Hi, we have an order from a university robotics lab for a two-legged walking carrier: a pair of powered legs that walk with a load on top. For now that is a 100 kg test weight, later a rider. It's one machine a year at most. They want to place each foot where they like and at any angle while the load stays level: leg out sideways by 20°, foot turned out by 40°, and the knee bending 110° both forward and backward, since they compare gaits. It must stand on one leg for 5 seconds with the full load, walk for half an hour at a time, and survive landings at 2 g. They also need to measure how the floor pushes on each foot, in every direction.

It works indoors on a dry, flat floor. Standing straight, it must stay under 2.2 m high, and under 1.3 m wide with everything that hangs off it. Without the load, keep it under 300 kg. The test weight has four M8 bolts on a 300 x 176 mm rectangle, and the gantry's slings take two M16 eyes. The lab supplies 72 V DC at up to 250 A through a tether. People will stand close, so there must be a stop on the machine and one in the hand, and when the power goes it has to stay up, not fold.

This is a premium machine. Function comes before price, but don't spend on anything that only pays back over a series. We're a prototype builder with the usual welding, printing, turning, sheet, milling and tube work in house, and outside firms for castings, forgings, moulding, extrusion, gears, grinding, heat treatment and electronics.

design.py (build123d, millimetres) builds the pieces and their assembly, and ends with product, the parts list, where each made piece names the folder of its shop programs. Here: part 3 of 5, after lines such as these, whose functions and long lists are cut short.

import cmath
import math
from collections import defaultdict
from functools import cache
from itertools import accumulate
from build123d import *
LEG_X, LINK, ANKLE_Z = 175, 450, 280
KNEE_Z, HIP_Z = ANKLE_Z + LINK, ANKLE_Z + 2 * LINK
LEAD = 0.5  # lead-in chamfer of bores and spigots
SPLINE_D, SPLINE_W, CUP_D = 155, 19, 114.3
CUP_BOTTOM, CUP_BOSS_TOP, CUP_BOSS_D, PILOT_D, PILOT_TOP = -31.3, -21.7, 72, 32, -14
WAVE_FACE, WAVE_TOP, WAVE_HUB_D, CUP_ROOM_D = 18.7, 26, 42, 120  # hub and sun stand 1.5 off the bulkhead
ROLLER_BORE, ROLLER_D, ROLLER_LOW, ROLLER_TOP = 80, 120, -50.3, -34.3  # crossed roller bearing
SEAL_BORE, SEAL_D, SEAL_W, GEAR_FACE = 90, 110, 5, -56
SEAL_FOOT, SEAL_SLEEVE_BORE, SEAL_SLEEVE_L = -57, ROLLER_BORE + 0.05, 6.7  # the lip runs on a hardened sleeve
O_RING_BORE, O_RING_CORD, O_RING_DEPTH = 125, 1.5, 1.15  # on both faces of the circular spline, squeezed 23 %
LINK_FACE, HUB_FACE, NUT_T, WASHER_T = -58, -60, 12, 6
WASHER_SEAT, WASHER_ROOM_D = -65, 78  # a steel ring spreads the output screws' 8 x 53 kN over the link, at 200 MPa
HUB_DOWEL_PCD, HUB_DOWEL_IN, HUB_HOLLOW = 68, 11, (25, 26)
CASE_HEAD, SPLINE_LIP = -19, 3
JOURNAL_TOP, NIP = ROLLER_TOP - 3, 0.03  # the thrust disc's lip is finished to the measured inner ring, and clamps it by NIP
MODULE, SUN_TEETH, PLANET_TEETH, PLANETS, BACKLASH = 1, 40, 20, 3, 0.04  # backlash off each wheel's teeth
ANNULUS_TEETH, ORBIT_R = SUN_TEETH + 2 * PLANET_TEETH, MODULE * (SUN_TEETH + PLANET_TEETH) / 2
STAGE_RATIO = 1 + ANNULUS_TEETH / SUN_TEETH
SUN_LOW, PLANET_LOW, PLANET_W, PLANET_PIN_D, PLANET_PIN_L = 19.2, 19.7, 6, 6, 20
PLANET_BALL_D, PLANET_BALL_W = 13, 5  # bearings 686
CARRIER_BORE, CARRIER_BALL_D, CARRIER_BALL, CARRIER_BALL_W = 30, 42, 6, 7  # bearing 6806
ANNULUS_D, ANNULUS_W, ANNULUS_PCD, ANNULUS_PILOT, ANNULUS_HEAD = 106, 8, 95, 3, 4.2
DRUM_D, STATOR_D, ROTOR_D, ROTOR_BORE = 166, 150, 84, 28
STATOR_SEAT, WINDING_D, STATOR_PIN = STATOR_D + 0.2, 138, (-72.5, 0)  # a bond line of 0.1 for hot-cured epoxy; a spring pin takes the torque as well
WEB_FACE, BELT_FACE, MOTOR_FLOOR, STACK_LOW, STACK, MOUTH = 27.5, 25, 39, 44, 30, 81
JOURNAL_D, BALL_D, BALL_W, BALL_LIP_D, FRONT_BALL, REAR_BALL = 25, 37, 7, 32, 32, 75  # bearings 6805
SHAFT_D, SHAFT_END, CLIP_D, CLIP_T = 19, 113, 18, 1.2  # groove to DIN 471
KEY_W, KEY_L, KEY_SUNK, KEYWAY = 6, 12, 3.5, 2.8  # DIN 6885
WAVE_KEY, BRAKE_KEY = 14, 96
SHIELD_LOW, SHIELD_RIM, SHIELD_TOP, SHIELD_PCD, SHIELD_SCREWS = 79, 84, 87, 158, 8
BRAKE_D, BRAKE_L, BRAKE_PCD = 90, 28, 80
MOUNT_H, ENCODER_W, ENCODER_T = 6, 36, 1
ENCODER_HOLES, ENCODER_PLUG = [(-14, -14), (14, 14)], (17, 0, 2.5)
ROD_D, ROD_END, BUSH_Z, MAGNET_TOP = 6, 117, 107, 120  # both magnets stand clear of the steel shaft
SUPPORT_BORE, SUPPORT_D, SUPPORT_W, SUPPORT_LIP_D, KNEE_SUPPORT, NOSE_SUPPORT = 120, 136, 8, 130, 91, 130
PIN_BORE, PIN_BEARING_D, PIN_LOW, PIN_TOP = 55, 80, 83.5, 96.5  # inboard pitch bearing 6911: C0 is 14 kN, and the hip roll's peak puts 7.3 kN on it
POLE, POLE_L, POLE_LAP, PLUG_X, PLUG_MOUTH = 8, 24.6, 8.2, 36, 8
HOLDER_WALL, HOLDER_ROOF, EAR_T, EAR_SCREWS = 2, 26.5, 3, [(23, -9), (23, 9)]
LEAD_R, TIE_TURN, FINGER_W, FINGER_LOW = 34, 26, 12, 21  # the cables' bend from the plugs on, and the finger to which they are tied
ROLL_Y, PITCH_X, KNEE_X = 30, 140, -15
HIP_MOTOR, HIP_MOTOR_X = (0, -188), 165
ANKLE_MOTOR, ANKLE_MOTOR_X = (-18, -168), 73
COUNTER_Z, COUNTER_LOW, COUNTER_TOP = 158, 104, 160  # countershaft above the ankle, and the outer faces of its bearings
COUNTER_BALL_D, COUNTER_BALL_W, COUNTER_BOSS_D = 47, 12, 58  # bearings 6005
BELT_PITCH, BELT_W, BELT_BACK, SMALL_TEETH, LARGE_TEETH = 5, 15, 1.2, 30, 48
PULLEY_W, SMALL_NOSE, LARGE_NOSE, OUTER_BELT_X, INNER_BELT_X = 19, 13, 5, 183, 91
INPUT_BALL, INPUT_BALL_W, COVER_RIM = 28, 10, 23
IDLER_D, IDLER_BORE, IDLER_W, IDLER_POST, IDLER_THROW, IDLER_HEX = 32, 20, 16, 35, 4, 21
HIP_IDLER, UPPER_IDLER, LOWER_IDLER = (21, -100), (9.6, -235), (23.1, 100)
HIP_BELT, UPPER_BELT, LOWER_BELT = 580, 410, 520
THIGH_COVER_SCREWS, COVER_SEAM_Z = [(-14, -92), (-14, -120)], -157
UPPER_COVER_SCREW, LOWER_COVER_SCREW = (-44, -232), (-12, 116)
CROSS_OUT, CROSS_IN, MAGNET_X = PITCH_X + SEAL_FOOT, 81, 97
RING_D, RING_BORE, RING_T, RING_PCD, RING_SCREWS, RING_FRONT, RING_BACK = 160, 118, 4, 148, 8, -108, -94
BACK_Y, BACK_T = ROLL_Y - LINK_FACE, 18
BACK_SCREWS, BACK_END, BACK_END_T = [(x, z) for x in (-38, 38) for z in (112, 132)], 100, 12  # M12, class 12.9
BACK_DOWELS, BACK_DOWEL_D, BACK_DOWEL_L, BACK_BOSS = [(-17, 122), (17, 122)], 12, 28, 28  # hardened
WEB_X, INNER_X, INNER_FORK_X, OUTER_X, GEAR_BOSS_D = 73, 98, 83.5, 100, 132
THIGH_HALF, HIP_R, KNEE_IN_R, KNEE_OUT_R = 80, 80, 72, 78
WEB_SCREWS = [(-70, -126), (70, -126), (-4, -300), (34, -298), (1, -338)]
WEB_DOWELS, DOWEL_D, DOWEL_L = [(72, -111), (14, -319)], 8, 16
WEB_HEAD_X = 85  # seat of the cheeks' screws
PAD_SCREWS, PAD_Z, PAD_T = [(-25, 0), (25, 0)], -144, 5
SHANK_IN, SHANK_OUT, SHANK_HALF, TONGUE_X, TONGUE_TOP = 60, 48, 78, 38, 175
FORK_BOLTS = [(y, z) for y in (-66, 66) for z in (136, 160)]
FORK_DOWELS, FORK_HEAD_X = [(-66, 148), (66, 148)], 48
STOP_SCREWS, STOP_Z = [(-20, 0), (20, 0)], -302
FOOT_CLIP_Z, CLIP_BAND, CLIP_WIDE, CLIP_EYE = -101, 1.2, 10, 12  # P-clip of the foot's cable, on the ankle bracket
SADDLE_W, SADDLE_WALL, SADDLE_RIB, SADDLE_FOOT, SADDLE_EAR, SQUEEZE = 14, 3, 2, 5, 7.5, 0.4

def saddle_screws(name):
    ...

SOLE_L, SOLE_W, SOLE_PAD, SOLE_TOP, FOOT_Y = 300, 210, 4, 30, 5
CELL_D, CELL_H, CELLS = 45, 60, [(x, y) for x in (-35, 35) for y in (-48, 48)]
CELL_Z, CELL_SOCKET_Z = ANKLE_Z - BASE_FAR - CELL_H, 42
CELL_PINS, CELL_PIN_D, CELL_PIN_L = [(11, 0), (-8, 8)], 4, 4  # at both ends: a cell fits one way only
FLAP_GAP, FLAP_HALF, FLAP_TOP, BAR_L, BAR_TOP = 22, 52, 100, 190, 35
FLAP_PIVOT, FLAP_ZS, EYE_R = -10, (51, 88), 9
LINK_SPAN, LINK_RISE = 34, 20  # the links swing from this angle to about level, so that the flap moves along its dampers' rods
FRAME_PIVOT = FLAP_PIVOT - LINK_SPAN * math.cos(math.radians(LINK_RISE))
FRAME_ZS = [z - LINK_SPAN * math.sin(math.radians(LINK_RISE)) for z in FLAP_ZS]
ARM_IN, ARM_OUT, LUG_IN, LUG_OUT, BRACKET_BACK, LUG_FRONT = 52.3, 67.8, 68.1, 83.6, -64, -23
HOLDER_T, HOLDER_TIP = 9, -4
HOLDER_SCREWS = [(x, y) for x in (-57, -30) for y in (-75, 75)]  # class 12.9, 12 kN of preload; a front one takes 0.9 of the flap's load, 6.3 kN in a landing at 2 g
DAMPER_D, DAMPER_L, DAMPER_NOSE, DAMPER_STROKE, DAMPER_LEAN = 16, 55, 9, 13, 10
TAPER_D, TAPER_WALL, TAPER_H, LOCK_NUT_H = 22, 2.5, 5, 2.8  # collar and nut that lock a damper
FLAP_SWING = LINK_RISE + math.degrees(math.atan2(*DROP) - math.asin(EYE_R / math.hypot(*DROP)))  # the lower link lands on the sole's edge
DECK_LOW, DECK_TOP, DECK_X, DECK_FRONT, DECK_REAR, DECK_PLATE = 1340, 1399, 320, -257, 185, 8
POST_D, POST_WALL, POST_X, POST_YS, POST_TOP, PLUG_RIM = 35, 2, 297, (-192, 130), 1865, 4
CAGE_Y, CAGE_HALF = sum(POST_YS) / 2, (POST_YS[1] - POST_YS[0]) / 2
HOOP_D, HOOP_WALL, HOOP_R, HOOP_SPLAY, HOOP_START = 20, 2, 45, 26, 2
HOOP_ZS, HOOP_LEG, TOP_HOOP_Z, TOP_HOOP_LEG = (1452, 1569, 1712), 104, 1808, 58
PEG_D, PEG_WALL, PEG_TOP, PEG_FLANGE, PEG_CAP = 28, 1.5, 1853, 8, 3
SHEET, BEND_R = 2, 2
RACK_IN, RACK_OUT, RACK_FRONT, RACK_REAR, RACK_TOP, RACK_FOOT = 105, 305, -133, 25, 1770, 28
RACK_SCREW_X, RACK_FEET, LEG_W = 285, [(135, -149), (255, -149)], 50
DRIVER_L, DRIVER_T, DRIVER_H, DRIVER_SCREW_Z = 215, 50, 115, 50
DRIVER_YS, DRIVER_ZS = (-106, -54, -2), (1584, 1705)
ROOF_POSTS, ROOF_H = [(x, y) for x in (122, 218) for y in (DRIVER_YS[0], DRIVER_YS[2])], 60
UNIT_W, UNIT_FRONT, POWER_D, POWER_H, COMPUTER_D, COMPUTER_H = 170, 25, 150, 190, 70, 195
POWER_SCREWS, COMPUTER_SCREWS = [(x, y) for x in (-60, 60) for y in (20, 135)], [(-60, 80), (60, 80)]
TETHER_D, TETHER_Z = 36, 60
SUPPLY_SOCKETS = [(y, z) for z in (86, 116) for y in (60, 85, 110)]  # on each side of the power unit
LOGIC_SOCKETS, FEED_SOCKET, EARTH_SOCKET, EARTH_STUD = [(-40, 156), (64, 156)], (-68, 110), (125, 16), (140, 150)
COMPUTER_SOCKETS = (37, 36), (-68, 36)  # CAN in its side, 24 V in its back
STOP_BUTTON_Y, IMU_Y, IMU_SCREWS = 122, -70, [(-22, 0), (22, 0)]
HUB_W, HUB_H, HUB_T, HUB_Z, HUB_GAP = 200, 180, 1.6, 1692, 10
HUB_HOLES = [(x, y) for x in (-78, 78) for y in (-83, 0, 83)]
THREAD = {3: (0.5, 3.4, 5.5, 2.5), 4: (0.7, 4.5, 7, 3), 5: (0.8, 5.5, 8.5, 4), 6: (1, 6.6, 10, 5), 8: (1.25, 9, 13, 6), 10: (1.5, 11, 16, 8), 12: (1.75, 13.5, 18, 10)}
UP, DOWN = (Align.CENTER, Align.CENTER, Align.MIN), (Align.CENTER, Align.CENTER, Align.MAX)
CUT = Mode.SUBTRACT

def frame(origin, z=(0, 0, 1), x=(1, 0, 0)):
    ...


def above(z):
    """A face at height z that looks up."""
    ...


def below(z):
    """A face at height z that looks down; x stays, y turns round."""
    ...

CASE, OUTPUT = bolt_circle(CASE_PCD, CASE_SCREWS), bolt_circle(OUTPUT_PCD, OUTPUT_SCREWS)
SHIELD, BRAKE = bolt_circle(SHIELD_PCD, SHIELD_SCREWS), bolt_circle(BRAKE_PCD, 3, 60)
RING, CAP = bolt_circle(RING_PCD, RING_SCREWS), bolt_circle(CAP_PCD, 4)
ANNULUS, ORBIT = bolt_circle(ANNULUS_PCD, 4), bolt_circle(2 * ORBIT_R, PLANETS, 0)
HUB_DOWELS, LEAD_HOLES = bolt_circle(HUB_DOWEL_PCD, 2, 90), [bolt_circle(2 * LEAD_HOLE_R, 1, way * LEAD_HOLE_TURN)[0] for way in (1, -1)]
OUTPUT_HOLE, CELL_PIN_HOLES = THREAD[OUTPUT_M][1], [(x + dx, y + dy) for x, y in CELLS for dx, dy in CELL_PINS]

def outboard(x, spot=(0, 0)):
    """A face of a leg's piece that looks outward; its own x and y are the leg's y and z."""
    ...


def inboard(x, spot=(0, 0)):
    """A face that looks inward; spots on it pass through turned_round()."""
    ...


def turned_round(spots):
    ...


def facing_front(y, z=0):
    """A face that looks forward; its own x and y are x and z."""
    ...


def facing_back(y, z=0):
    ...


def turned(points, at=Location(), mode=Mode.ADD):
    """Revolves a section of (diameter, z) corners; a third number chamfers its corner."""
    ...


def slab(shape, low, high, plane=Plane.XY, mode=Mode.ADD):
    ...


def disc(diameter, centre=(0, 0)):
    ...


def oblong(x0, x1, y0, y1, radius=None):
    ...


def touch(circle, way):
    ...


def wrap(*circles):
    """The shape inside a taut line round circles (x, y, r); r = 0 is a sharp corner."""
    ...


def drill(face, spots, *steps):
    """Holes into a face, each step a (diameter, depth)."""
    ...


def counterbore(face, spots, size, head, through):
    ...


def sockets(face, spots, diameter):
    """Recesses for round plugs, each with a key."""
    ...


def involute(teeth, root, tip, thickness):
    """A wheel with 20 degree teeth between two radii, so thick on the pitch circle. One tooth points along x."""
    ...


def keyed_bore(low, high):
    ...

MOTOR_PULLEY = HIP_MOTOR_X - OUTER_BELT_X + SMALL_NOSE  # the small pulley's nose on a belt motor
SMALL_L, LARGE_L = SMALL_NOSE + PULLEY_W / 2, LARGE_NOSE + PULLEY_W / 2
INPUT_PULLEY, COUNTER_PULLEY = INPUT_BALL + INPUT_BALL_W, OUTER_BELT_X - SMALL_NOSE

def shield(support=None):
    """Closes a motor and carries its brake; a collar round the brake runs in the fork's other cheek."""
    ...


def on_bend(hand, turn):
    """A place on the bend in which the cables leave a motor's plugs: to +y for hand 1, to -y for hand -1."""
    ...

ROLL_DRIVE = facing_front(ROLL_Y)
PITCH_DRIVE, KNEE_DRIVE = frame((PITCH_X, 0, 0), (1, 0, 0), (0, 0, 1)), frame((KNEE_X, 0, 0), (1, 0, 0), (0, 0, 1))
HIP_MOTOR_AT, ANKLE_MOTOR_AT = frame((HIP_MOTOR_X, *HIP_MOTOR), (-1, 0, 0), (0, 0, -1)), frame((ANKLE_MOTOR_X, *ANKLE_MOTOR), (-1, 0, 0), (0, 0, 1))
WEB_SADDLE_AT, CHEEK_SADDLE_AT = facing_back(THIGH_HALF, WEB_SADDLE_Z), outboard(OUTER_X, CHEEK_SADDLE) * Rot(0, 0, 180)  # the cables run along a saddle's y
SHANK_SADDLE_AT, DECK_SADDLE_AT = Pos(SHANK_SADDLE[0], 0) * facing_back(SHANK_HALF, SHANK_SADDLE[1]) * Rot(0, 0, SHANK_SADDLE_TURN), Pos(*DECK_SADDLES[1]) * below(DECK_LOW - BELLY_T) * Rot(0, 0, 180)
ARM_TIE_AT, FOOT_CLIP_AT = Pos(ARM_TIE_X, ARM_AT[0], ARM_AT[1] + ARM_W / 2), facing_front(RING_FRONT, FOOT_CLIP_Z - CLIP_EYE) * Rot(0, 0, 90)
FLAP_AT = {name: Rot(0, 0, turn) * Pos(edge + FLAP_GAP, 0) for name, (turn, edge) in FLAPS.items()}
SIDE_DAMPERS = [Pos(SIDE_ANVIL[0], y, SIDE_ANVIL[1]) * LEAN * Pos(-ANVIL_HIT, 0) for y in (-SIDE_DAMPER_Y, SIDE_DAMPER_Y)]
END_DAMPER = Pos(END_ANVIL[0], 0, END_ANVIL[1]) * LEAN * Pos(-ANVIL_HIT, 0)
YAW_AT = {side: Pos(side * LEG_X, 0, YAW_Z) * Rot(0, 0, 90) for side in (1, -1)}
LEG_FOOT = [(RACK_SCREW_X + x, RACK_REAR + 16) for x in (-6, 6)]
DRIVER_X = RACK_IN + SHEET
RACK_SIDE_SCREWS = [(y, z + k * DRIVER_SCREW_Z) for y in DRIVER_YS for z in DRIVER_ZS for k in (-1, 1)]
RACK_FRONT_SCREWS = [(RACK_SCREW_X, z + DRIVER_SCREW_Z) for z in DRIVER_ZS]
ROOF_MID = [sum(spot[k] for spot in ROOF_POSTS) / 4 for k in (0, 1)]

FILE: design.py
@cache
def make_seal(bore, outside, width):
    with BuildPart() as seal:
        turned([(bore + 1.5, 0), (outside, 0, 0.3), (outside, width, 0.3), (outside - 2, width), (outside - 2, 1.2), (bore + 3, 1.2), (bore + 3, width - 0.5), (bore + 1, width - 0.5), (bore, width - 1.5), (bore, width - 2)])
    return seal.part


@cache
def make_roller_ring(inner):
    """The row of crossed rollers is drawn as one ridge on the inner ring"""
    mid, low, top = (ROLLER_LOW + ROLLER_TOP) / 2, ROLLER_LOW, ROLLER_TOP
    seat, race = (ROLLER_BORE, 98.5) if inner else (ROLLER_D, 99.5)
    with BuildPart() as ring:
        turned([(seat, low, 0.8), (race, low), (race, mid - 4.3), (race + 8.6, mid), (race, mid + 4.3), (race, top), (seat, top, 0.8)])
    return ring.part


@cache
def make_circular_spline():
    with BuildPart() as spline:
        turned([(CUP_D + 0.2, 0), (SPLINE_D, 0, 1.5), (SPLINE_D, SPLINE_W, 1.5), (CUP_D + 0.2, SPLINE_W)])  # its fine teeth are drawn smooth
        drill(above(SPLINE_W), CASE, (9, SPLINE_W))
    return spline.part


@cache
def make_flexspline():
    with BuildPart() as cup:
        turned([(PILOT_D, CUP_BOTTOM), (CUP_BOSS_D, CUP_BOTTOM), (CUP_BOSS_D, -30.6), (102.5, -30.6), (112.1, -25.8), (112.1, -1.4), (113.5, 0), (113.5, SPLINE_W), (109.4, SPLINE_W), (109.4, -25.1),
                (101.2, -29.2), (CUP_BOSS_D, -29.2), (CUP_BOSS_D, CUP_BOSS_TOP), (PILOT_D, CUP_BOSS_TOP)])
        drill(above(CUP_BOSS_TOP), OUTPUT, (OUTPUT_HOLE, CUP_BOSS_TOP - CUP_BOTTOM))
    return cup.part


WAVE_RIM = [(108.6, 0), (108.6, WAVE_FACE), (100, WAVE_FACE), (100, 12), (87, 12), (87, WAVE_FACE)]


@cache
def make_wave_generator():
    with BuildPart() as plug:
        turned([(0, 0), *WAVE_RIM, (WAVE_HUB_D, WAVE_FACE), (WAVE_HUB_D, WAVE_TOP), (0, WAVE_TOP)])
        keyed_bore(0, WAVE_TOP)
    return plug.part


@cache
def make_carrier_wave_generator():
    """Without a hub: it runs on the sun gear, and carries the planets' pins."""
    seat, lip = CARRIER_BALL_D + 0.05, CARRIER_BALL + CARRIER_BALL_W
    with BuildPart() as plug:
        turned([(seat, 0, LEAD), *WAVE_RIM, (38, WAVE_FACE), (38, lip), (seat, lip)])
        drill(above(WAVE_FACE), ORBIT, (PLANET_PIN_D, WAVE_FACE + PLANET_PIN_L - PLANET_LOW - PLANET_W))
    return plug.part

@cache
def make_ring_gear():
    """A tooth points inward on x."""
    gaps = involute(ANNULUS_TEETH, MODULE * (ANNULUS_TEETH / 2 - 0.85), MODULE * (ANNULUS_TEETH / 2 + 1.25), MODULE * math.pi / 2 + BACKLASH)
    with BuildPart() as ring:
        turned([(0, 0), (ANNULUS_D, 0, LEAD), (ANNULUS_D, ANNULUS_W, LEAD), (0, ANNULUS_W)])
        slab(Rot(0, 0, 180 / ANNULUS_TEETH) * gaps, 0, ANNULUS_W, mode=CUT)
        counterbore(below(0), ANNULUS, 4, ANNULUS_HEAD, ANNULUS_W)
    return ring.part


@cache
def make_stator():
    top, bore = STACK_LOW + STACK, ROTOR_D + 1.2
    with BuildPart() as stator:
        turned([(bore, STACK_LOW), (92, STACK_LOW), (92, STACK_LOW - 4, 1.5), (WINDING_D, STACK_LOW - 4, 1.5), (WINDING_D, STACK_LOW), (STATOR_D, STACK_LOW, 0.3), (STATOR_D, top), (WINDING_D, top),
                (WINDING_D, top + 4, 1.5), (92, top + 4, 1.5), (92, top), (bore, top)])
        slab(Pos(*STATOR_PIN) * oblong(-5, 1.8, -1.55, 1.55), STACK_LOW, top, mode=CUT)  # the stack's notch
    return stator.part


@cache
def make_code_ring():
    """The magnet is its top 4 mm, drawn in one with its aluminium hub"""
    bore, low = SHAFT_D + 0.05, SHAFT_END - 5
    with BuildPart() as ring:
        turned([(bore, low, 0.3), (24, low), (24, MAGNET_TOP), (12, MAGNET_TOP), (12, SHAFT_END), (bore, SHAFT_END)])
    return ring.part


@cache
def make_rod_magnet():
    """The magnet is its top 3 mm, drawn in one with its aluminium cap"""
    bore, low = ROD_D + 0.05, SHAFT_END + 0.5
    with BuildPart() as cap:
        turned([(bore, low, 0.3), (8, low), (8, MAGNET_TOP), (0, MAGNET_TOP), (0, ROD_END), (bore, ROD_END)])
    return cap.part


@cache
def make_pole_block(tiers, way):
    """Genderless housings, two wide and so many high, that lie to +y or -y of the middle of their lap"""
    end, lap = way * (POLE_L - POLE_LAP / 2), way * POLE_LAP / 2
    with BuildPart() as block:
        slab(oblong(lap, end, 0, tiers * POLE), -POLE, POLE, Plane.YZ)
        for k in range(tiers):
            nose = (k + 0.5 * (way > 0)) * POLE
            slab(oblong(-lap, lap, nose, nose + POLE / 2), -POLE, POLE, Plane.YZ)
    return block.part


@cache
def make_brake_body():
    with BuildPart() as brake:
        turned([(32, 0), (BRAKE_D, 0), (BRAKE_D, 3), (BRAKE_D - 2, 3), (BRAKE_D - 2, 9), (BRAKE_D, 9), (BRAKE_D, BRAKE_L, 1), (32, BRAKE_L), (32, 9), (68, 9), (68, 3), (32, 3)])
        drill(above(BRAKE_L), BRAKE, (4.3, BRAKE_L))
        drill(above(BRAKE_L), ENCODER_HOLES + EAR_SCREWS, (3, 8))
    return brake.part


@cache
def make_brake_disc():
    with BuildPart() as lining:
        turned([(0, 1), (30, 1), (30, 3.05), (66, 3.05), (66, 8.95), (30, 8.95), (30, 17), (0, 17)])
        keyed_bore(1, 17)
    return lining.part


@cache
def make_key():
    """Stands on the floor of its seat, along z."""
    with BuildPart() as key:
        with BuildSketch(Plane.YZ.offset(SHAFT_D / 2 - KEY_SUNK)):
            SlotOverall(KEY_L, KEY_W, rotation=90)
        extrude(amount=KEY_W)
    return key.part


@cache
def make_circlip():
    with BuildPart() as clip:
        slab(disc(CLIP_D + 4, (0, 0.5)) + oblong(-5.5, 5.5, -12.5, -7, 1) - disc(CLIP_D) - oblong(-1.7, 1.7, -14, 0), 0, CLIP_T)
        drill(above(CLIP_T), [(-3.6, -10.5), (3.6, -10.5)], (2, CLIP_T))
    return clip.part


def pitch_radius(teeth):
    return teeth * BELT_PITCH / math.tau


@cache
def make_pulley(teeth, nose):
    """Its nose lies on z = 0 and the belt's middle at z = nose. The small one has no outer flange, so that a belt slides on."""
    tip, low, top = 2 * pitch_radius(teeth) - 1.14, nose - PULLEY_W / 2, nose + PULLEY_W / 2
    back = [(28, low)] if low > 0 else [(28, 3), (52, 3), (52, low)]
    flange = [(tip, top - 1.2), (tip + 5, top - 1.2), (tip + 5, top)] if teeth == LARGE_TEETH else []
    with BuildSketch() as grooves:
        with PolarLocations(tip / 2, teeth):
            SlotOverall(4.4, 3.2)
    with BuildPart() as pulley:
        turned([(0, 0), (28, 0), *back, (tip + 5, low), (tip + 5, low + 1.2), (tip, low + 1.2), *(flange or [(tip, top)]), (0, top)])
        slab(grooves.sketch & disc(tip + 1), low + 1.2, top - 1.2 * bool(flange), mode=CUT)
        keyed_bore(0, top)
    return pulley.part


def belt_wheels(driver, follower, teeth, idler):
    """Pitch circles, anticlockwise, seen from outboard of the left leg; the idler presses on the back of the rear run."""
    wheels = (*driver, pitch_radius(SMALL_TEETH)), (*follower, pitch_radius(teeth))
    upper, lower = sorted(wheels, key=lambda wheel: -wheel[1])
    return upper, lower, (*idler, -IDLER_D / 2 - BELT_BACK)


# Each belt: its wheels, its length, and which wheel stands with a groove straight up and down.
BELTS = {"Hip belt": (belt_wheels(HIP_MOTOR, (0, 0), LARGE_TEETH, HIP_IDLER), HIP_BELT, 1),
         "Upper ankle belt": (belt_wheels(ANKLE_MOTOR, (0, COUNTER_Z - LINK), SMALL_TEETH, UPPER_IDLER), UPPER_BELT, 1),
         "Lower ankle belt": (belt_wheels((0, COUNTER_Z), (0, 0), LARGE_TEETH, LOWER_IDLER), LOWER_BELT, 0)}


def belt_teeth(name):
    """Where each tooth stands on the pitch line, with its y to the inside."""
    wheels, length, keyed = BELTS[name]
    line, count = wrap(*wheels).face().outer_wire(), length // BELT_PITCH
    first = line.param_at_point(touch(wheels[keyed], 0 if keyed else math.pi))
    return [frame(line @ t, x=line % t) for t in ((first + k / count) % 1 for k in range(count))]


@cache
def make_belt(name):
    wheels = BELTS[name][0]
    with BuildSketch() as band:
        add(wrap(*[(x, y, r + BELT_BACK) for x, y, r in wheels]))
        add(wrap(*[(x, y, r - 0.55) for x, y, r in wheels]), mode=CUT)
        with Locations(*belt_teeth(name)):
            Polygon((-1.4, 0), (1.4, 0), (1.3, 1.4), (0.6, 2.4), (-0.6, 2.4), (-1.3, 1.4), align=None)
    with BuildPart() as belt:
        slab(band.sketch, -BELT_W / 2, BELT_W / 2, Plane.YZ)
    return belt.part


@cache
def make_damper_body():
    with BuildPart() as body:
        turned([(5.06, DAMPER_NOSE), (DAMPER_D, DAMPER_NOSE, 1), (DAMPER_D, DAMPER_NOSE + DAMPER_L, 1), (0, DAMPER_NOSE + DAMPER_L), (0, 41), (5.06, 41)])
    return body.part


@cache
def make_damper_rod():
    """Drawn pushed in; its tip is the origin."""
    with BuildPart() as rod:
        with Locations(above(5)):
            Sphere(5, arc_size2=0, align=DOWN)
        turned([(0, 5), (10, 5), (10, DAMPER_NOSE - 1), (5, DAMPER_NOSE - 1), (5, 40), (0, 40)])
    return rod.part


@cache
def make_load_cell():
    with BuildPart() as cell:
        turned([(0, 0), (CELL_D, 0, 1), (CELL_D, 8), (CELL_D - 3, 8), (CELL_D - 3, 10), (CELL_D, 10), (CELL_D, CELL_H - 3, 1), (32, CELL_H - 3), (32, CELL_H), (0, CELL_H)])
        drill(above(CELL_H), [(0, 0)], (8, 15))
        drill(below(0), [(0, 0)], (8, 15))
        for spot in CELL_PINS:
            slab(disc(CELL_PIN_D - 0.03, spot), -CELL_PIN_L, CELL_H + CELL_PIN_L)
        for face in (facing_front(-CELL_D / 2, CELL_SOCKET_Z), facing_back(CELL_D / 2, CELL_SOCKET_Z)):
            sockets(face, [(0, 0)], 10)
    return cell.part


def tapped(face, spots, size, depth):
    """A bought unit's tapped holes, as the product lists them."""
    return [{"male": False, "d": size, "pitch": THREAD[size][0], "from": list((face * Pos(*spot)).position), "to": list((face * Pos(*spot, -depth)).position)} for spot in spots]


DRIVER_HOLES = [(inboard(0), [(0, -DRIVER_SCREW_Z), (0, DRIVER_SCREW_Z)], 4, 9), (facing_front(-DRIVER_T / 2), [(RACK_SCREW_X - DRIVER_X, DRIVER_SCREW_Z)], 4, 9),
                (facing_back(DRIVER_T / 2), [(RACK_SCREW_X - DRIVER_X, -DRIVER_SCREW_Z)], 4, 9), (above(DRIVER_H / 2), sorted({(x - DRIVER_X, 0) for x, y in ROOF_POSTS}), 4, 10)]
POWER_HOLES = [(below(0), turned_round(POWER_SCREWS), 5, 12), (above(POWER_H), COMPUTER_SCREWS, 4, 10)]
COMPUTER_HOLES = [(facing_front(0, HUB_Z - DECK_TOP - POWER_H), HUB_HOLES, 3, 8)]
TERMINAL_ZS = [-43 + 14 * k for k in range(6)]  # U, V, W, earth, 72 V plus and minus
SOCKET_Y, SOCKET_Z = 17, 30


@cache
def make_driver():
    with BuildPart() as driver:
        slab(oblong(0, DRIVER_L - 12, -DRIVER_T / 2, DRIVER_T / 2, 3), -DRIVER_H / 2, DRIVER_H / 2)
        slab(oblong(-9, 9, -50, 34), DRIVER_L - 12, DRIVER_L, Plane.YZ)  # terminal block
        for y in (-SOCKET_Y, SOCKET_Y):  # keyed sockets for signals and for the brake
            slab(Pos(y, SOCKET_Z) * (oblong(-6, 6, -11, 11, 2) - oblong(-4.5, 4.5, -9, 9)), DRIVER_L - 12, DRIVER_L - 3, Plane.YZ)
        for face, spots, size, depth in DRIVER_HOLES:
            drill(face, spots, (size, depth))
    return driver.part


@cache
def make_driver_lugs():
    with BuildPart() as lugs:
        slab(oblong(-5, 5, -49, 33), DRIVER_L, DRIVER_L + 1.5, Plane.YZ)
        for z in TERMINAL_ZS:
            slab(disc(9, (0, z)), DRIVER_L + 1.5, DRIVER_L + 22, Plane.YZ)
    return lugs.part


@cache
def make_power_unit():
    with BuildPart() as unit:
        slab(oblong(-UNIT_W / 2, UNIT_W / 2, 0, POWER_D, 4), 0, POWER_H)
        drill(facing_back(POWER_D, TETHER_Z), [(0, 0)], (TETHER_D, 30))
        for z in range(105, 175, 12):
            slab(oblong(-60, 60, z, z + 5), -POWER_D, 3 - POWER_D, Plane.XZ, CUT)
        drill(above(POWER_H), [(0, STOP_BUTTON_Y)], (22, 50))
        for face, spots, size, depth in POWER_HOLES:
            drill(face, spots, (size, depth))
        sockets(outboard(UNIT_W / 2), SUPPLY_SOCKETS + [EARTH_SOCKET], 14)
        sockets(inboard(-UNIT_W / 2), turned_round(SUPPLY_SOCKETS), 14)
        sockets(facing_front(0), LOGIC_SOCKETS, 10)
        sockets(above(POWER_H), [FEED_SOCKET], 10)
    return unit.part


@cache
def make_tether_socket():
    with BuildPart() as socket:
        turned([(0, -14), (TETHER_D, -14), (TETHER_D, 0), (50, 0), (50, 4), (44, 4), (44, 24, 1), (38, 24), (38, 4), (0, 4)])
        for pin, spot in zip((10, 10, 6), ((-9, 4), (9, 4), (0, -11))):
            slab(disc(pin, spot), 4, 20)
        for spot in ((-3, 13), (3, 13), (-10, -9), (10, -9)):  # both channels of the hand-held stop
            slab(disc(2, spot), 4, 16)
    return socket.part


@cache
def make_stop_button():
    with BuildPart() as button:
        turned([(0, -13), (22, -13), (22, 0), (29.5, 0), (29.5, 11), (20, 11), (20, 20), (40, 27), (40, 39, 5), (0, 39)])
    return button.part


@cache
def make_computer():
    with BuildPart() as computer:
        slab(oblong(-UNIT_W / 2, UNIT_W / 2, 0, COMPUTER_D, 3), 0, COMPUTER_H)
        slab(oblong(-70, 70, COMPUTER_D, COMPUTER_D + 18), 0, 3)
        for x in range(-48, 48, 12):
            slab(oblong(x + 3, x + 9, COMPUTER_D - 10, COMPUTER_D), 15, COMPUTER_H, mode=CUT)
        drill(above(3), COMPUTER_SCREWS, (4.5, 3))
        for face, spots, size, depth in COMPUTER_HOLES:
            drill(face, spots, (size, depth))
        sockets(outboard(UNIT_W / 2), COMPUTER_SOCKETS[:1], 10)
        sockets(facing_back(COMPUTER_D), turned_round(COMPUTER_SOCKETS[1:]), 10)
    return computer.part


@cache
def make_inertial_unit():
    with BuildPart() as unit:
        slab(oblong(-28, 28, -20, 20, 3), 0, 4)
        slab(oblong(-16, 16, -20, 20, 2), 4, 24)
        drill(above(4), IMU_SCREWS, (4.5, 4))
        sockets(above(24), [(0, 0)], 10)
    return unit.part


# Assembly. Each copy gets its place, its body and its step in one go.
places, bodies, order = defaultdict(list), defaultdict(list, pelvis=[]), []
joins, joints, couples, drives, stops, loops, followers = ([] for _ in range(7))
WORLD, FRONT, REAR = Location(), facing_front(0), facing_back(0)

# Each axis: range, gear, rated and peak torque, speed. The motor gives 2.5 N m for good and 6.3 N m for minutes, and turns at 4800 rpm.
# The gears pass 70 % (to 120 to 1) and 65 % (160 to 1)
# Hip roll and knee have the planetary stage, which passes 97 %: 360 to 1 in all. Their drivers limit the current to the gears' repeated peak torque.
AXES = {"hip yaw": ([-45, 45], 100, 175, 440, 228), "hip roll": ([-20, 25], 120, 610, 1070, 80), "hip pitch": ([-100, 65], 100, 270, 680, 180),
        "knee": ([-130, 130], 120, 610, 1070, 80), "ankle pitch": ([-60, 60], 100, 260, 660, 180), "ankle roll": ([-20, 17], 160, 260, 655, 142)}
# Their brakes have lighter springs, 3 N m for 8: they hold 1080 N m, and a stop on the loaded leg stays under the gears' peak of 1070 N m.
STAGED = "hip roll", "knee"
PLUG_HANDS = dict(zip(AXES, (1, -1, -1, -1, 1, 1)))  # in the left leg
PITCH_AXIS = outboard(0)


def place(name, at, body):
    places[name].append(at)
    bodies[body].append(f"{name}-{len(places[name])}")
    return bodies[body][-1]


def along(at, way=1):
    return [round(math.copysign(1, way) * v, 5) for v in at.z_axis.direction]


def comes(at, travel, *copies):
    """A step along the z axis of at, from so far above it; from below, if negative."""
    return {"put": list(copies), "from": along(at, travel), "travel": abs(travel)}


def first(*copies):
    return {"put": list(copies)}


def aside(name, steps):
    order.append({"group": name, "steps": steps})
    return "@" + name


def pattern(face, spots):
    return [face * Pos(*spot) for spot in spots]


def fasten(name, frames, body, travel=120):
    """Screws go into their tapped holes with a medium threadlocker, which is not listed as a join"""
    return comes(frames[0], travel, *[place(name, at, body) for at in frames])


def join(kind, *pairs):
    """Seals, bushes, bungs and pins are sold oversize for their press fits, and are drawn at their holes' size"""
    joins.extend([a, b, kind] for a, b in pairs)


def sided(at, side):
    """A frame of the left side on either side: place, z and x are mirrored, and y keeps it right-handed."""
    return frame(*[Vector(side * v.X, v.Y, v.Z) for v in (at.position, at.z_axis.direction, at.x_axis.direction)])


def on(centre, at):
    """A frame of the left leg, about a joint's centre in either leg."""
    return centre * sided(at, math.copysign(1, centre.position.X))


def all_on(centre, face, spots):
    return [on(centre, at) for at in pattern(face, spots)]


def hinge(name, parent, child, at, **more):
    joints.append({"name": name, "type": "hinge", "on": parent, "moves": child, "at": list(at.position), "axis": along(at), **more})


def bearing(name, at, inner_body, outer_body):
    return place(f"{name} inner ring", at, inner_body), place(f"{name} outer ring", at, outer_body)


def dowels(frames, body, link, name="Dowel", engaged=DOWEL_L / 2):
    step = fasten(name, [at * above(-engaged) for at in frames], body, 30)
    join("press", *[(dowel, link) for dowel in step["put"]])
    return step


def seal_sleeve(at, body, journal):
    sleeve = place("Seal sleeve", at * above(SEAL_FOOT), body)
    join("glue", (sleeve, journal))
    return comes(at, 60, sleeve)


def circlip(at, body, shaft):
    clip = place("Circlip", at, body)
    join("snap", (clip, shaft))
    return comes(at, 20, clip)


class Drive:
    """One axis: its joint, and the motor and gear that turn it. Its gear lies at at, in the link that carries the motor."""

    def __init__(self, hand, axis, parent, child, hinge_at, at, carrier):
        self.name, self.at, self.body, self.output = f"{hand} {axis}", at, carrier, child if carrier == parent else parent
        limits, self.gear, *self.rating = AXES[axis]
        self.rotor, self.staged, self.hand = f"{self.name} rotor", axis in STAGED, PLUG_HANDS[axis] * (1 if hand == "left" else -1)
        self.ratio = -self.gear * (1 if carrier == parent else -1) * round(at.z_axis.direction.dot(hinge_at.z_axis.direction))
        hinge(self.name, parent, child, hinge_at, range=limits)

    def motor(self, at, housing, shield, turn=0):
        """Stator, rotor and brake go into a housing from its mouth. A fitting sleeve in the air gap guides the rotor. Its front bearing is bonded in and locates it; the rear one floats."""
        body, moving, spun, coaxial = self.body, self.rotor, at * Rot(0, 0, turn), at == self.at
        self.shaft, self.motor_at = place("Motor shaft" if coaxial else "Belt motor shaft", spun, moving), at
        rotor, stator, pin = place("Motor rotor", spun * above(STACK_LOW), moving), place("Motor stator", at, body), place("Stator pin", at * Pos(*STATOR_PIN, STACK_LOW - 5), body)
        front, rear = (bearing("Motor bearing", at * above(z), moving, body) for z in (FRONT_BALL, REAR_BALL))
        self.shield, ring, lid = place(shield, at, body), place("Code ring", spun, moving), at * above(SHIELD_TOP + BRAKE_L)
        kind = "Light brake" if self.staged else "Brake"
        brake = place(f"{kind} body", at * above(SHIELD_TOP), body), place(f"{kind} disc", spun * above(SHIELD_TOP), moving)
        join("glue", (rotor, self.shaft), (stator, housing), (ring, self.shaft), (front[1], housing))
        join("press", (front[0], self.shaft), (rear[0], self.shaft), (pin, housing))
        spindle = [first(self.shaft), comes(at, 100, rotor), comes(at, 60, *rear), comes(at, -80, *front), self.key(spun, BRAKE_KEY)]
        if coaxial:
            bush = place("Rod bush", at * above(BUSH_Z), moving)
            join("press", (bush, self.shaft))
            spindle.append(comes(at, 30, bush))
        hinge(moving, body, moving, at)
        drives.append({"joint": self.name, "by": [stator, rotor], **dict(zip(("rated", "peak", "speed"), self.rating)), "brake": True})
        return [comes(at, 60, pin), comes(at, 100, stator), comes(at, 180, aside(moving, spindle)), comes(at, 100, self.shield), fasten("Screw M4x12", pattern(at * above(SHIELD_RIM), SHIELD), body),
                comes(at, 80, *brake), fasten("Screw M4x35", pattern(lid, BRAKE), body), comes(at, 40, ring)]

    def plugs(self, lid):
        """Phase cable and brake lead are plugged in, shut in and tied on the bench; their far ends are laid last."""
        body, hand = self.body, self.hand
        lap = lid * Pos(PLUG_X, hand * (PLUG_MOUTH - POLE_L + POLE_LAP / 2)) * Rot(0, 0, 90 - 90 * hand)
        socket, plugs = place("Motor socket", lap, body), (place("Phase plug", lap, body), place("Brake plug", lap * above(2 * POLE), body))
        holder, tie = place("Left plug holder" if hand > 0 else "Right plug holder", lid, body), place("Motor tie", lid * on_bend(hand, TIE_TURN), body)
        join("tie", (tie, holder))
        mated = aside(f"{self.name} plugs", [first(socket), *[comes(lap * REAR, 20, plug) for plug in plugs]])
        return [comes(lid, 40, mated), comes(lid, 40, holder), fasten("Screw M3x8", pattern(lid * above(EAR_T), EAR_SCREWS), body), {"put": [tie], "in_place": "tied"}]

    def key(self, spun, z):
        return comes(spun * PITCH_AXIS, 12, place("Key", spun * above(z), self.rotor))

    def encoder(self):
        """On a coaxial drive the output's magnet comes first, once its rod has passed the bush."""
        at, body, steps = self.motor_at, self.body, []
        if at == self.at:
            magnet = place("Rod magnet", at, self.output)
            join("glue", (magnet, self.rod))
            steps.append(comes(at, 40, magnet))
        lid, board = at * above(SHIELD_TOP + BRAKE_L), at * above(SHIELD_TOP + BRAKE_L + MOUNT_H)
        return steps + [comes(at, 40, place("Encoder mount", lid, body)), comes(at, 40, place("Encoder board", board, body)), fasten("Screw M3x12", pattern(board * above(ENCODER_T), ENCODER_HOLES), body),
                        *self.plugs(lid)]

    def wave_generator(self, spun, moving, shaft):
        self.wave, self.input = place(f"Wave generator {self.gear}", spun, moving), moving
        return [comes(self.at, -60, self.wave), circlip(spun * below(0), moving, shaft)]

    def planetary_stage(self):
        """Planets and sun are built into the wave generator, which then slides on the motor shaft and into the ring gear."""
        at, body, carrier, low = self.at, self.body, f"{self.name} input", self.at * above(WEB_FACE - ANNULUS_W)
        self.wave, self.input = place(f"Wave generator {self.gear}", at, carrier), carrier
        sun, annulus, rings = place("Sun gear", at, self.rotor), place("Ring gear", low, body), bearing("Carrier bearing", at * above(CARRIER_BALL), self.rotor, carrier)
        join("glue", (rings[0], sun), (rings[1], self.wave))  # they hold the wave generator's thrust
        hinge(carrier, body, carrier, at)
        steps = [first(self.wave), comes(at, -30, *rings)]
        for k in range(PLANETS):
            name, turn = f"{self.name} planet {k + 1}", 360 / PLANETS * k
            spot = at * Rot(0, 0, turn) * Pos(ORBIT_R, 0, PLANET_LOW)
            pin, planet = place("Planet pin", spot * above(PLANET_W - PLANET_PIN_L), carrier), place("Planet gear", spot * Rot(0, 0, (180 + turn * SUN_TEETH) / PLANET_TEETH), name)
            races = bearing("Planet bearing", spot * above((PLANET_W - PLANET_BALL_W) / 2), carrier, name)
            join("press", (pin, self.wave))
            join("glue", (races[0], pin), (races[1], planet))
            hinge(name, carrier, name, spot)
            couples.append({"follows": name, "drive": carrier, "ratio": -ANNULUS_TEETH / PLANET_TEETH, "between": [planet, annulus], "planet": True})
            steps += [comes(at, 30, pin), comes(at, 30, aside(name, [first(planet), comes(at, 20, *races)]))]
        couples.append({"follows": self.rotor, "drive": carrier, "ratio": STAGE_RATIO, "between": [sun, planet], "planet": True})
        return [comes(at, -60, annulus), fasten("Screw M4x10", pattern(low * below(ANNULUS_HEAD), ANNULUS), body), comes(at, -60, aside(carrier, steps + [comes(at, 40, sun)])),
                circlip(at * below(0), self.rotor, self.shaft)]

    def coaxial_motor(self, housing, shield):
        """The seal goes on from the gear's side, before the key."""
        seal = place("Input seal", self.at * below(WEB_FACE + 4), self.body)
        join("press", (seal, housing))
        steps = [*self.motor(self.at, housing, shield), comes(self.at, -60, seal), self.key(self.at, WAVE_KEY)]
        return steps + (self.planetary_stage() if self.staged else self.wave_generator(self.at, self.rotor, self.shaft)) + [self.o_ring(-1)]

    def o_ring(self, way):
        """For the circular spline's lower face, 1, or its upper face, -1; grease holds it until the face is shut."""
        return comes(self.at, 60 * way, place("O-ring", self.at * above(SPLINE_W / 2 - way * (SPLINE_W + O_RING_DEPTH) / 2), self.body))

    def belt_motor(self, at, housing, turn=0):
        steps, spun = self.motor(at, housing, "End shield", turn), at * Rot(0, 0, turn)
        self.pulley = place("Small pulley", spun * below(MOTOR_PULLEY), self.rotor)
        return steps + [*self.encoder(), self.key(spun, MOTOR_PULLEY - SMALL_NOSE), comes(at, -60, self.pulley), circlip(spun * below(MOTOR_PULLEY - SMALL_L), self.rotor, self.shaft)]

    def output_bearing(self, housing):
        at, seal = self.at, place("Output seal", self.at * above(GEAR_FACE), self.body)
        join("press", (seal, housing))
        return [comes(at, -60, seal), comes(at, 80, *bearing("Crossed roller bearing", at, self.output, self.body)), comes(at, 80, place("Shim", at * above(ROLLER_TOP), self.body)),
                comes(at, 80, place("Bearing sleeve", at * above(NIP), self.body)), self.o_ring(1)]

    def cup(self, ring):
        """The screwed faces are degreased and get a bead of anaerobic flange sealant, and their screws are tightened to 128 N m."""
        self.flexspline, self.ring = place(f"Flexspline {self.gear}", self.at, self.output), place(ring, self.at, self.output)
        return [comes(self.at, 80, copy) for copy in (place("Thrust disc", self.at, self.output), self.flexspline, self.ring)]

    def circular_spline(self):
        return comes(self.at, 60, place(f"Circular spline {self.gear}", self.at, self.body))

    def hub_gear(self, housing):
        """The gear of a coaxial drive, on a hub of its own."""
        at = self.at
        hub, self.rod = place("Output hub", at, self.output), place("Sensor rod", at, self.output)
        pins = dowels(pattern(at * below(HUB_FACE), HUB_DOWELS), self.output, hub, engaged=HUB_DOWEL_IN)
        group = aside(f"{self.name} hub", [first(hub), seal_sleeve(at, self.output, hub), pins])
        steps = [*self.output_bearing(housing), comes(at, -80, group), *self.cup("Nut ring"), self.circular_spline(), comes(at, 60, self.rod)]
        join("press", (self.ring, hub))
        join("glue", (self.rod, hub))
        return steps

    def case_screws(self):
        return fasten("Screw M8x50", pattern(self.at * below(CASE_HEAD), CASE), self.body)

    def output_screws(self):
        ring = place("Washer ring", self.at * below(WASHER_SEAT + CUP_BOSS_TOP), self.output)
        return [comes(self.at, -60, ring), fasten("Screw M12x60", pattern(self.at * below(WASHER_SEAT - WASHER_T), OUTPUT), self.output)]

    def coaxial(self, link, shield):
        """A whole drive in a cross or shank."""
        housing = place("Gear housing", self.at, self.body)
        gear = aside(f"{self.name} gear", [first(housing), *self.hub_gear(housing)])
        return [*self.coaxial_motor(link, shield), comes(self.at, -190, gear), self.case_screws(), *self.encoder()]

    def pitch_gear(self, turn):
        """The gear on a cross's trunnion, closed by the input shaft in its cover."""
        at, body, moving, spun = self.at, self.body, f"{self.name} input", self.at * Rot(0, 0, turn)
        cover, shaft, rings = place("Input cover", at, body), place("Input shaft", spun, moving), bearing("Input bearing", at * above(INPUT_BALL), moving, body)
        keys = [place("Key", spun * above(z), moving) for z in (WAVE_KEY, INPUT_PULLEY + LARGE_L / 2)]
        self.large_pulley = place("Large pulley", spun * above(INPUT_PULLEY), moving)
        join("press", (rings[0], shaft))
        join("glue", (rings[1], cover))  # holds the wave generator's thrust
        hinge(moving, body, moving, at)
        spindle = aside(f"{moving} shaft", [first(shaft), comes(spun * PITCH_AXIS, 20, *keys)])
        lid = aside(moving, [first(cover), comes(at, -40, *rings), comes(at, -80, spindle), *self.wave_generator(spun, moving, shaft), self.o_ring(-1)])
        return [*self.cup("Washer ring"), fasten("Screw M12x40", pattern(at * above(CUP_BOSS_TOP + WASHER_T), OUTPUT), self.output), self.circular_spline(), comes(at, 60, lid),
                fasten("Screw M8x40", pattern(at * above(COVER_RIM), CASE), body), comes(at, 40, self.large_pulley), circlip(spun * above(INPUT_PULLEY + LARGE_L), moving, shaft)]

    def couple(self):
        couples.append({"follows": self.input, "drive": self.name, "ratio": self.ratio, "between": [self.wave, self.flexspline], "unit": True})


def mesh_angle(belt, belt_at, wheel_at):
    """How far a pulley stands turned, so that its grooves take the belt's teeth."""
    wheels, _, keyed = BELTS[belt]
    apex = touch(wheels[1 - keyed], math.pi if keyed else 0)
    tooth = min((at.position for at in belt_teeth(belt)), key=lambda spot: (spot - apex).length)
    spot = (wheel_at.inverse() * belt_at * Pos(0, tooth.X, tooth.Y)).position
    return math.degrees(math.atan(spot.Y / spot.X))


def belt_stage(name, belt, belt_at, body, follower, driver, centre, face, idler):
    """A belt from the pulley driver to the pulley follower, each a (body, copy), and its idler."""
    post_at, roller = on(centre, outboard(face, idler) * Rot(0, 0, 90)), f"{name} idler"
    copy, post, rings = place(belt, belt_at, body), place("Idler post", post_at, body), bearing("Idler roller", post_at * above(IDLER_POST), body, roller)
    join("glue", (rings[0], post))
    hinge(roller, body, roller, post_at)
    couples.append({"follows": follower[0], "drive": driver[0], "between": [follower[1], driver[1]], "belt": copy})
    couples.append({"follows": roller, "drive": driver[0], "between": [rings[1], driver[1]], "belt": copy, "crossed": True})
    return [comes(post_at, 80, aside(roller, [first(post), comes(post_at, 40, *rings)])),
            {"put": [copy], "in_place": "wound"},  # the endless belt slides on over the small pulley
            fasten("Screw M5x50", [post_at * Pos(IDLER_THROW, 0, IDLER_POST + IDLER_W - 9)], body)]


def saddle(name, at, body):
    return [comes(at, 40, place(name, at, body)), fasten("Screw M4x12", pattern(at * above(SADDLE_FOOT), saddle_screws(name)), body)]


def cross(drive, centre):
    block, tip = place("Hip cross" if drive.staged else "Cross", drive.at, drive.body), on(centre, inboard(3 - MAGNET_X))
    magnet = place("Magnet", tip, drive.body)
    join("glue", (magnet, block))
    return block, aside(drive.body, [first(block), seal_sleeve(on(centre, PITCH_DRIVE), drive.body, block), *drive.coaxial(block, "Roll nose"), comes(tip, 20, magnet)])


def close_fork(drive, at, fork):
    """Back plate and front ring shut a cross into its yoke or bracket, which stands at at."""
    body, face = drive.output, at * facing_front(RING_FRONT)
    rings = bearing("Support bearing", drive.at * above(NOSE_SUPPORT), drive.body, body)
    return [dowels(pattern(at * facing_back(BACK_Y), turned_round(BACK_DOWELS)), body, fork, "Back dowel", BACK_DOWEL_L - BACK_END_T), comes(REAR, 60, place("Back plate", at, body)),
            fasten("Screw M12x30", pattern(at * facing_back(BACK_Y + BACK_END_T), turned_round(BACK_SCREWS)), body), *drive.output_screws(),
            comes(FRONT, 60, *rings), comes(FRONT, 60, place("Front ring", face, body)), fasten("Countersunk screw", pattern(face * above(RING_T), RING), body)]


def inner_bearing(drive, centre, cheek):
    at = on(centre, inboard(-PIN_LOW))
    rings = bearing("Trunnion bearing", at, drive.output, drive.body)
    join("press", (rings[1], cheek))
    return comes(at, -80, *rings)


def encoder_cap(drive, centre):
    at, body = on(centre, inboard(-INNER_X)), drive.body
    cap = aside(f"{drive.name} cap", [first(place("Encoder cap", at, body)), comes(at, -20, place("Encoder board", at, body)),
                                     fasten("Tapping screw", pattern(at * below(0), turned_round(ENCODER_HOLES)), body, 30)])
    return [comes(at, 30, cap), fasten("Screw M4x12", pattern(at * above(4), CAP), body, 30)]


def on_rod(damper, z):
    """Where a damper's axis passes the height z."""
    return damper * above((z - damper.position.Z) / damper.z_axis.direction.Z)

def flap(name, at, foot, dampers, lifted):
    """A landing flap on two parallel links, and the dampers that press it down."""
    lower, upper = f"{name} lower link", f"{name} upper link"
    links = [place("Flap link", at * Pos(FRAME_PIVOT, 0, z) * Rot(0, -LINK_RISE, 0), link) for z, link in zip(FRAME_ZS, (lower, upper))]
    plate, pad, holder = place("Flap", at, name), place("Flap pad", at, name), place("Damper holder", at, foot)
    join("glue", (pad, plate))

    def pivots(x, zs, y, owners):
        return [comes(at * face, 30, *[place("Pivot screw", at * Pos(x, 0, z) * face, owner) for z, owner in zip(zs, owners)]) for face in (facing_front(-y), facing_back(y))]

    def pivot(x, z):
        return at * Pos(x, 0, z) * REAR

    linkage = aside(name, [first(place("Flap bracket", at, foot)), comes(at * PITCH_AXIS, 60, *links), *pivots(FRAME_PIVOT, FRAME_ZS, ARM_OUT, (lower, upper)), comes(at * PITCH_AXIS, 60, plate),
                           *pivots(FLAP_PIVOT, FLAP_ZS, FLAP_HALF, (name, name)), comes(at, -40, pad)])
    hinge(name, foot, lower, pivot(FRAME_PIVOT, FRAME_ZS[0]), range=[0, round(FLAP_SWING, 1)], holds_by="load", after=lifted)
    hinge(upper, foot, upper, pivot(FRAME_PIVOT, FRAME_ZS[1]))
    hinge(f"{name} pivot", lower, name, pivot(FLAP_PIVOT, FLAP_ZS[0]))
    loops.append({"between": [upper, name], "at": list(pivot(FLAP_PIVOT, FLAP_ZS[1]).position), "axis": along(pivot(0, 0))})
    stops.extend([{"joint": name, "at": 0, "between": [plate, holder]}, {"joint": name, "at": round(FLAP_SWING, 1), "between": [links[0], f"Sole-{len(places['Sole'])}"]}])
    steps = [comes(at, 120, linkage), comes(at, 60, holder), fasten("Screw M6x90", pattern(at * above(FLAP_TOP + HOLDER_T), HOLDER_SCREWS), foot)]
    for k, damper in enumerate(at * spot for spot in dampers):
        plunger = f"{name} damper {k + 1}"
        rod = place("Damper rod", damper, plunger)
        joints.append({"name": plunger, "type": "slide", "on": foot, "moves": plunger, "at": list(damper.position), "axis": along(damper, -1), "range": [0, DAMPER_STROKE]})
        followers.append({"joint": plunger, "between": [rod, plate], "toward": 1})
        steps.append(comes(damper, 90, place("Damper body", damper, foot), rod))
        seat = on_rod(damper, FLAP_TOP + HOLDER_T)
        steps += [fasten("Damper collar", [seat], foot, 60), fasten("Lock nut", [seat * above(TAPER_H)], foot, 60)]
    return steps


def foot_group(foot, at, lifted):
    sole, pad = place("Sole", at, foot), place("Sole pad", at, foot)
    join("glue", (pad, sole))
    steps = [first(sole), comes(at, -20, pad)]
    for name, edge in FLAP_AT.items():
        steps += flap(f"{foot} {name} flap", at * edge, foot, [END_DAMPER] if name in ("toe", "heel") else SIDE_DAMPERS, lifted)
    return aside(foot, steps)


def leg(side):
    """Gives the steps on the deck: first the yaw drive, later the yoke and the leg."""
    hand = "left" if side > 0 else "right"
    title = hand.capitalize()
    yoke, hip_cross, thigh, shank, ankle_cross, foot = (f"{hand} {link}" for link in ("yoke", "hip cross", "thigh", "shank", "ankle cross", "foot"))
    hip, knee, ankle = (Pos(side * LEG_X, 0, z) for z in (HIP_Z, KNEE_Z, ANKLE_Z))
    outward, roll_axis, ground = sided(PITCH_AXIS, side), FRONT if side > 0 else REAR, Pos(side * LEG_X, FOOT_Y, 0)
    yaw = Drive(hand, "hip yaw", "pelvis", yoke, hip * (WORLD if side > 0 else below(0)), YAW_AT[side], "pelvis")
    hip_roll = Drive(hand, "hip roll", yoke, hip_cross, hip * roll_axis, on(hip, ROLL_DRIVE), hip_cross)
    hip_pitch = Drive(hand, "hip pitch", hip_cross, thigh, hip * PITCH_AXIS, on(hip, PITCH_DRIVE), thigh)
    knee_pitch = Drive(hand, "knee", thigh, shank, knee * PITCH_AXIS, on(knee, KNEE_DRIVE), shank)
    ankle_pitch = Drive(hand, "ankle pitch", shank, ankle_cross, ankle * PITCH_AXIS, on(ankle, PITCH_DRIVE), shank)
    ankle_roll = Drive(hand, "ankle roll", ankle_cross, foot, ankle * roll_axis, on(ankle, ROLL_DRIVE), ankle_cross)
    hip_belt, upper_belt, lower_belt = hip * Pos(side * OUTER_BELT_X, 0), knee * Pos(side * INNER_BELT_X, 0), ankle * Pos(side * OUTER_BELT_X, 0)

    # Yaw drive.
    housing = place("Yaw housing", yaw.at, "pelvis")
    yaw_motor = aside(f"{yaw.name} motor", [first(housing), *yaw.coaxial_motor(housing, "End shield")])
    yaw_steps = [*yaw.hub_gear("Deck-1"), comes(WORLD, 160, yaw_motor), yaw.case_screws(), *yaw.encoder()]

    # Ankle cross in its bracket, on the load cells.
    bracket = place("Ankle bracket", ankle, foot)
    cells = fasten("Load cell", pattern(ground * above(CELL_Z), CELLS), foot, -40)
    block, group = cross(ankle_roll, ankle)
    ankle_group = aside(f"{hand} ankle", [first(bracket), cells, fasten("Screw M8x25", pattern(ground * above(CELL_Z + CELL_H + 13), CELLS), foot, 60), comes(REAR, 260, group),
                                          *close_fork(ankle_roll, ankle * Rot(0, 180, 0), bracket)])

    # Outer ankle cheek with the countershaft.
    cheek, at, counter = place("Outer ankle cheek", on(ankle, WORLD), shank), on(ankle, frame((0, 0, COUNTER_Z), (1, 0, 0), (0, 0, 1))), f"{hand} countershaft"
    shaft, rings = place("Countershaft", at, counter), [bearing("Countershaft bearing", at * above(u), counter, shank) for u in (COUNTER_LOW, COUNTER_TOP - COUNTER_BALL_W)]
    keys = [place("Key", at * above(u), counter) for u in (INNER_BELT_X, OUTER_BELT_X)]
    inner_pulley, outer_pulley = place("Small pulley", at * below(COUNTER_LOW), counter), place("Small pulley", at * above(COUNTER_PULLEY), counter)
    join("press", *[(pair[0], shaft) for pair in rings])
    join("glue", *[(pair[1], cheek) for pair in rings])
    hinge(counter, shank, counter, at * above(PITCH_X))
    spindle = aside(counter, [first(shaft), comes(at, -60, *rings[0]), comes(at, 80, *rings[1]), comes(WORLD, 20, *keys)])
    outer_cheek = aside(f"{hand} outer ankle cheek", [first(cheek), *ankle_pitch.output_bearing(cheek), comes(at, 100, spindle), comes(at, -80, inner_pulley),
                                                     circlip(at * below(COUNTER_LOW - SMALL_L), counter, shaft), comes(at, 40, outer_pulley), circlip(at * above(COUNTER_PULLEY + SMALL_L), counter, shaft)])

    # Shank.
    core, cheek, motor_at = place(f"{title} shank", knee, shank), place("Inner ankle cheek", on(ankle, WORLD), shank), on(knee, ANKLE_MOTOR_AT)
    inner_cheek = aside(f"{hand} inner ankle cheek", [first(cheek), inner_bearing(ankle_pitch, ankle, cheek)])
    plate_at = knee * facing_front(-SHANK_HALF, STOP_Z)
    steps = [first(core), *knee_pitch.coaxial(core, "Knee shield"), *ankle_pitch.belt_motor(motor_at, core, mesh_angle("Upper ankle belt", upper_belt, motor_at)),
             comes(FRONT, 20, place("Shin plate", plate_at, shank)), fasten("Screw M4x12", pattern(plate_at * above(PAD_T), STOP_SCREWS), shank), *saddle("Shank saddle", on(knee, SHANK_SADDLE_AT), shank),
             dowels(all_on(ankle, inboard(-TONGUE_X), turned_round(FORK_DOWELS)), shank, core), dowels(all_on(ankle, outboard(SHANK_OUT), FORK_DOWELS), shank, core),
             comes(outward, -80, inner_cheek), comes(outward, 220, ankle_group), comes(outward, 120, outer_cheek),
             fasten("Screw M8x110", all_on(ankle, inboard(-FORK_HEAD_X), turned_round(FORK_BOLTS)), shank, 160),
             *ankle_pitch.pitch_gear(mesh_angle("Lower ankle belt", lower_belt, ankle_pitch.at)), *encoder_cap(ankle_pitch, ankle)]
    ankle_pitch.couple()
    steps += belt_stage(f"{hand} lower ankle belt", "Lower ankle belt", lower_belt, shank, (counter, outer_pulley), (ankle_pitch.input, ankle_pitch.large_pulley), ankle, PITCH_X, LOWER_IDLER)
    steps += belt_stage(f"{hand} upper ankle belt", "Upper ankle belt", upper_belt, shank, (ankle_pitch.rotor, ankle_pitch.pulley), (counter, inner_pulley), knee, SHANK_OUT, UPPER_IDLER)
    screws = [on(knee, outboard(SHANK_OUT + 5, UPPER_COVER_SCREW)), on(ankle, outboard(PITCH_X + 5, LOWER_COVER_SCREW))]
    cover, tie, clip = place(f"{title} shank cover", knee, shank), place("Arm tie", on(ankle, ARM_TIE_AT), shank), on(ankle, FOOT_CLIP_AT)
    join("tie", (tie, cover))
    shank_group = aside(shank, steps + [comes(outward, 160, cover), fasten("Screw M4x12", screws, shank), {"put": [tie], "in_place": "tied"},
                                        fasten("Cable clip", [clip], foot, 20), fasten("Screw M4x10", [clip * Pos(CLIP_EYE, 0, 2 * CLIP_BAND)], foot)])

    # Thigh, shut round the hip's cross and the shank.
    web, cheek, pad_at = place(f"{title} web", hip, thigh), place(f"{title} inner cheek", hip, thigh), hip * facing_front(-THIGH_HALF, PAD_Z)
    block, group = cross(hip_roll, hip)
    steps = [first(web), comes(FRONT, 20, place("Stop pad", pad_at, thigh)), fasten("Screw M4x12", pattern(pad_at * above(PAD_T), PAD_SCREWS), thigh),
             dowels(all_on(hip, inboard(-WEB_X), turned_round(WEB_DOWELS)), thigh, web), dowels(all_on(hip, outboard(WEB_X), WEB_DOWELS), thigh, web), comes(outward, -40, cheek),
             fasten("Screw M8x25", all_on(hip, inboard(-WEB_HEAD_X), turned_round(WEB_SCREWS)), thigh), inner_bearing(hip_pitch, hip, cheek), comes(outward, 220, group),
             comes(outward, 260, shank_group), *knee_pitch.output_screws()]
    steps += saddle("Cable saddle", on(hip, WEB_SADDLE_AT), thigh)
    cheek, rings = place(f"{title} outer cheek", hip, thigh), bearing("Support bearing", knee_pitch.at * above(KNEE_SUPPORT), shank, thigh)
    join("glue", (rings[1], cheek))
    outer_cheek = aside(f"{hand} outer cheek", [first(cheek), *hip_pitch.output_bearing(cheek), *hip_pitch.belt_motor(on(hip, HIP_MOTOR_AT), cheek), comes(outward, -30, *rings)])
    steps += [comes(outward, 160, outer_cheek), fasten("Screw M8x60", all_on(hip, outboard(PITCH_X - 20), WEB_SCREWS[:2]), thigh),
              fasten("Screw M8x25", all_on(hip, outboard(WEB_HEAD_X), WEB_SCREWS[2:]), thigh), *hip_pitch.pitch_gear(mesh_angle("Hip belt", hip_belt, hip_pitch.at)), *encoder_cap(hip_pitch, hip)]
    hip_pitch.couple()
    steps += saddle("Knee saddle", on(hip, CHEEK_SADDLE_AT), thigh)
    steps += belt_stage(f"{hand} hip belt", "Hip belt", hip_belt, thigh, (hip_pitch.rotor, hip_pitch.pulley), (hip_pitch.input, hip_pitch.large_pulley), hip, PITCH_X, HIP_IDLER)
    steps += [comes(outward, 80, place(f"{title} thigh cover", hip, thigh)), fasten("Screw M4x12", all_on(hip, outboard(PITCH_X + 5), THIGH_COVER_SCREWS), thigh),
              comes(WORLD, -140, foot_group(foot, ground, stance(hand, bend=40))), fasten("Screw M8x25", pattern(ground * below(CELL_Z - 13), CELLS), foot)]
    for drive in (yaw, hip_roll, knee_pitch, ankle_roll):
        drive.couple()

    fork = place("Hip yoke", hip, yoke)
    return yaw_steps, [comes(WORLD, -100, fork), *yaw.output_screws(), comes(REAR, 420, aside(f"{hand} leg", steps)), *close_fork(hip_roll, hip, fork)]


def cage_side(side):
    """A weldment: two corner posts on their plugs, four hoops and a rail."""
    hoops = [place("Top hoop" if z == TOP_HOOP_Z else "Hoop", sided(Pos(POST_X, CAGE_Y, z), side), "pelvis") for z in (*HOOP_ZS, TOP_HOOP_Z)]
    rail, steps = place("Top rail", Pos(side * POST_X, CAGE_Y, POST_TOP), "pelvis"), [first(*hoops)]
    for y, splay in zip(POST_YS, (HOOP_SPLAY, -HOOP_SPLAY)):
        at = sided(Pos(POST_X, y) * Rot(0, 0, splay), side)
        post, plug = place("Corner post", at, "pelvis"), place("Post plug", at * above(DECK_TOP), "pelvis")
        join("weld", (plug, post), (rail, post), *[(hoop, post) for hoop in hoops])
        steps += [comes(at * PITCH_AXIS, -40, post), comes(WORLD, -50, plug)]
    return aside(f"cage side {side}", steps + [comes(WORLD, 20, rail)])


def thin_post(spot):
    foot, post, cap = (place(name, Pos(*spot, z), "pelvis") for name, z in (("Post foot", DECK_TOP), ("Thin post", 0), ("Post cap", PEG_TOP - PEG_CAP)))
    join("weld", (foot, post), (cap, post))
    return aside(post.lower(), [first(post), comes(WORLD, -40, foot), comes(WORLD, 30, cap)])


def rack(side):
    """Six drivers in a bent sheet, under a roof."""
    def screws(face, spots, name="Button screw M4x10"):
        return fasten(name, [sided(at, side) for at in pattern(face, spots)], "pelvis", 40)

    hand, outward, top = "Left" if side > 0 else "Right", sided(PITCH_AXIS, side), DRIVER_ZS[-1] + DRIVER_H / 2
    steps = [first(place(f"{hand} rack", WORLD, "pelvis"))]
    for at in (sided(Pos(DRIVER_X, y, z), side) for y in DRIVER_YS for z in DRIVER_ZS):
        steps.append(comes(outward, 260, aside(f"driver {len(places['Driver']) + 1}", [first(place("Driver", at, "pelvis")), comes(outward, 20, place("Driver lugs", at, "pelvis"))])))
    steps += [screws(inboard(RACK_IN), turned_round(RACK_SIDE_SCREWS)), screws(facing_front(RACK_FRONT), RACK_FRONT_SCREWS), comes(REAR, 40, place("Rack leg", Pos(side * RACK_SCREW_X, 0), "pelvis")),
              screws(facing_back(RACK_REAR), turned_round(RACK_FRONT_SCREWS)), screws(above(top), ROOF_POSTS, "Roof standoff"),
              comes(WORLD, 20, place("Rack roof", sided(Pos(*ROOF_MID, top + ROOF_H), side), "pelvis")), screws(above(top + ROOF_H + SHEET), ROOF_POSTS, "Button screw M4x8")]
    return [comes(WORLD, 460, aside(f"{hand.lower()} rack", steps)), screws(above(DECK_TOP + SHEET), RACK_FEET + LEG_FOOT)]
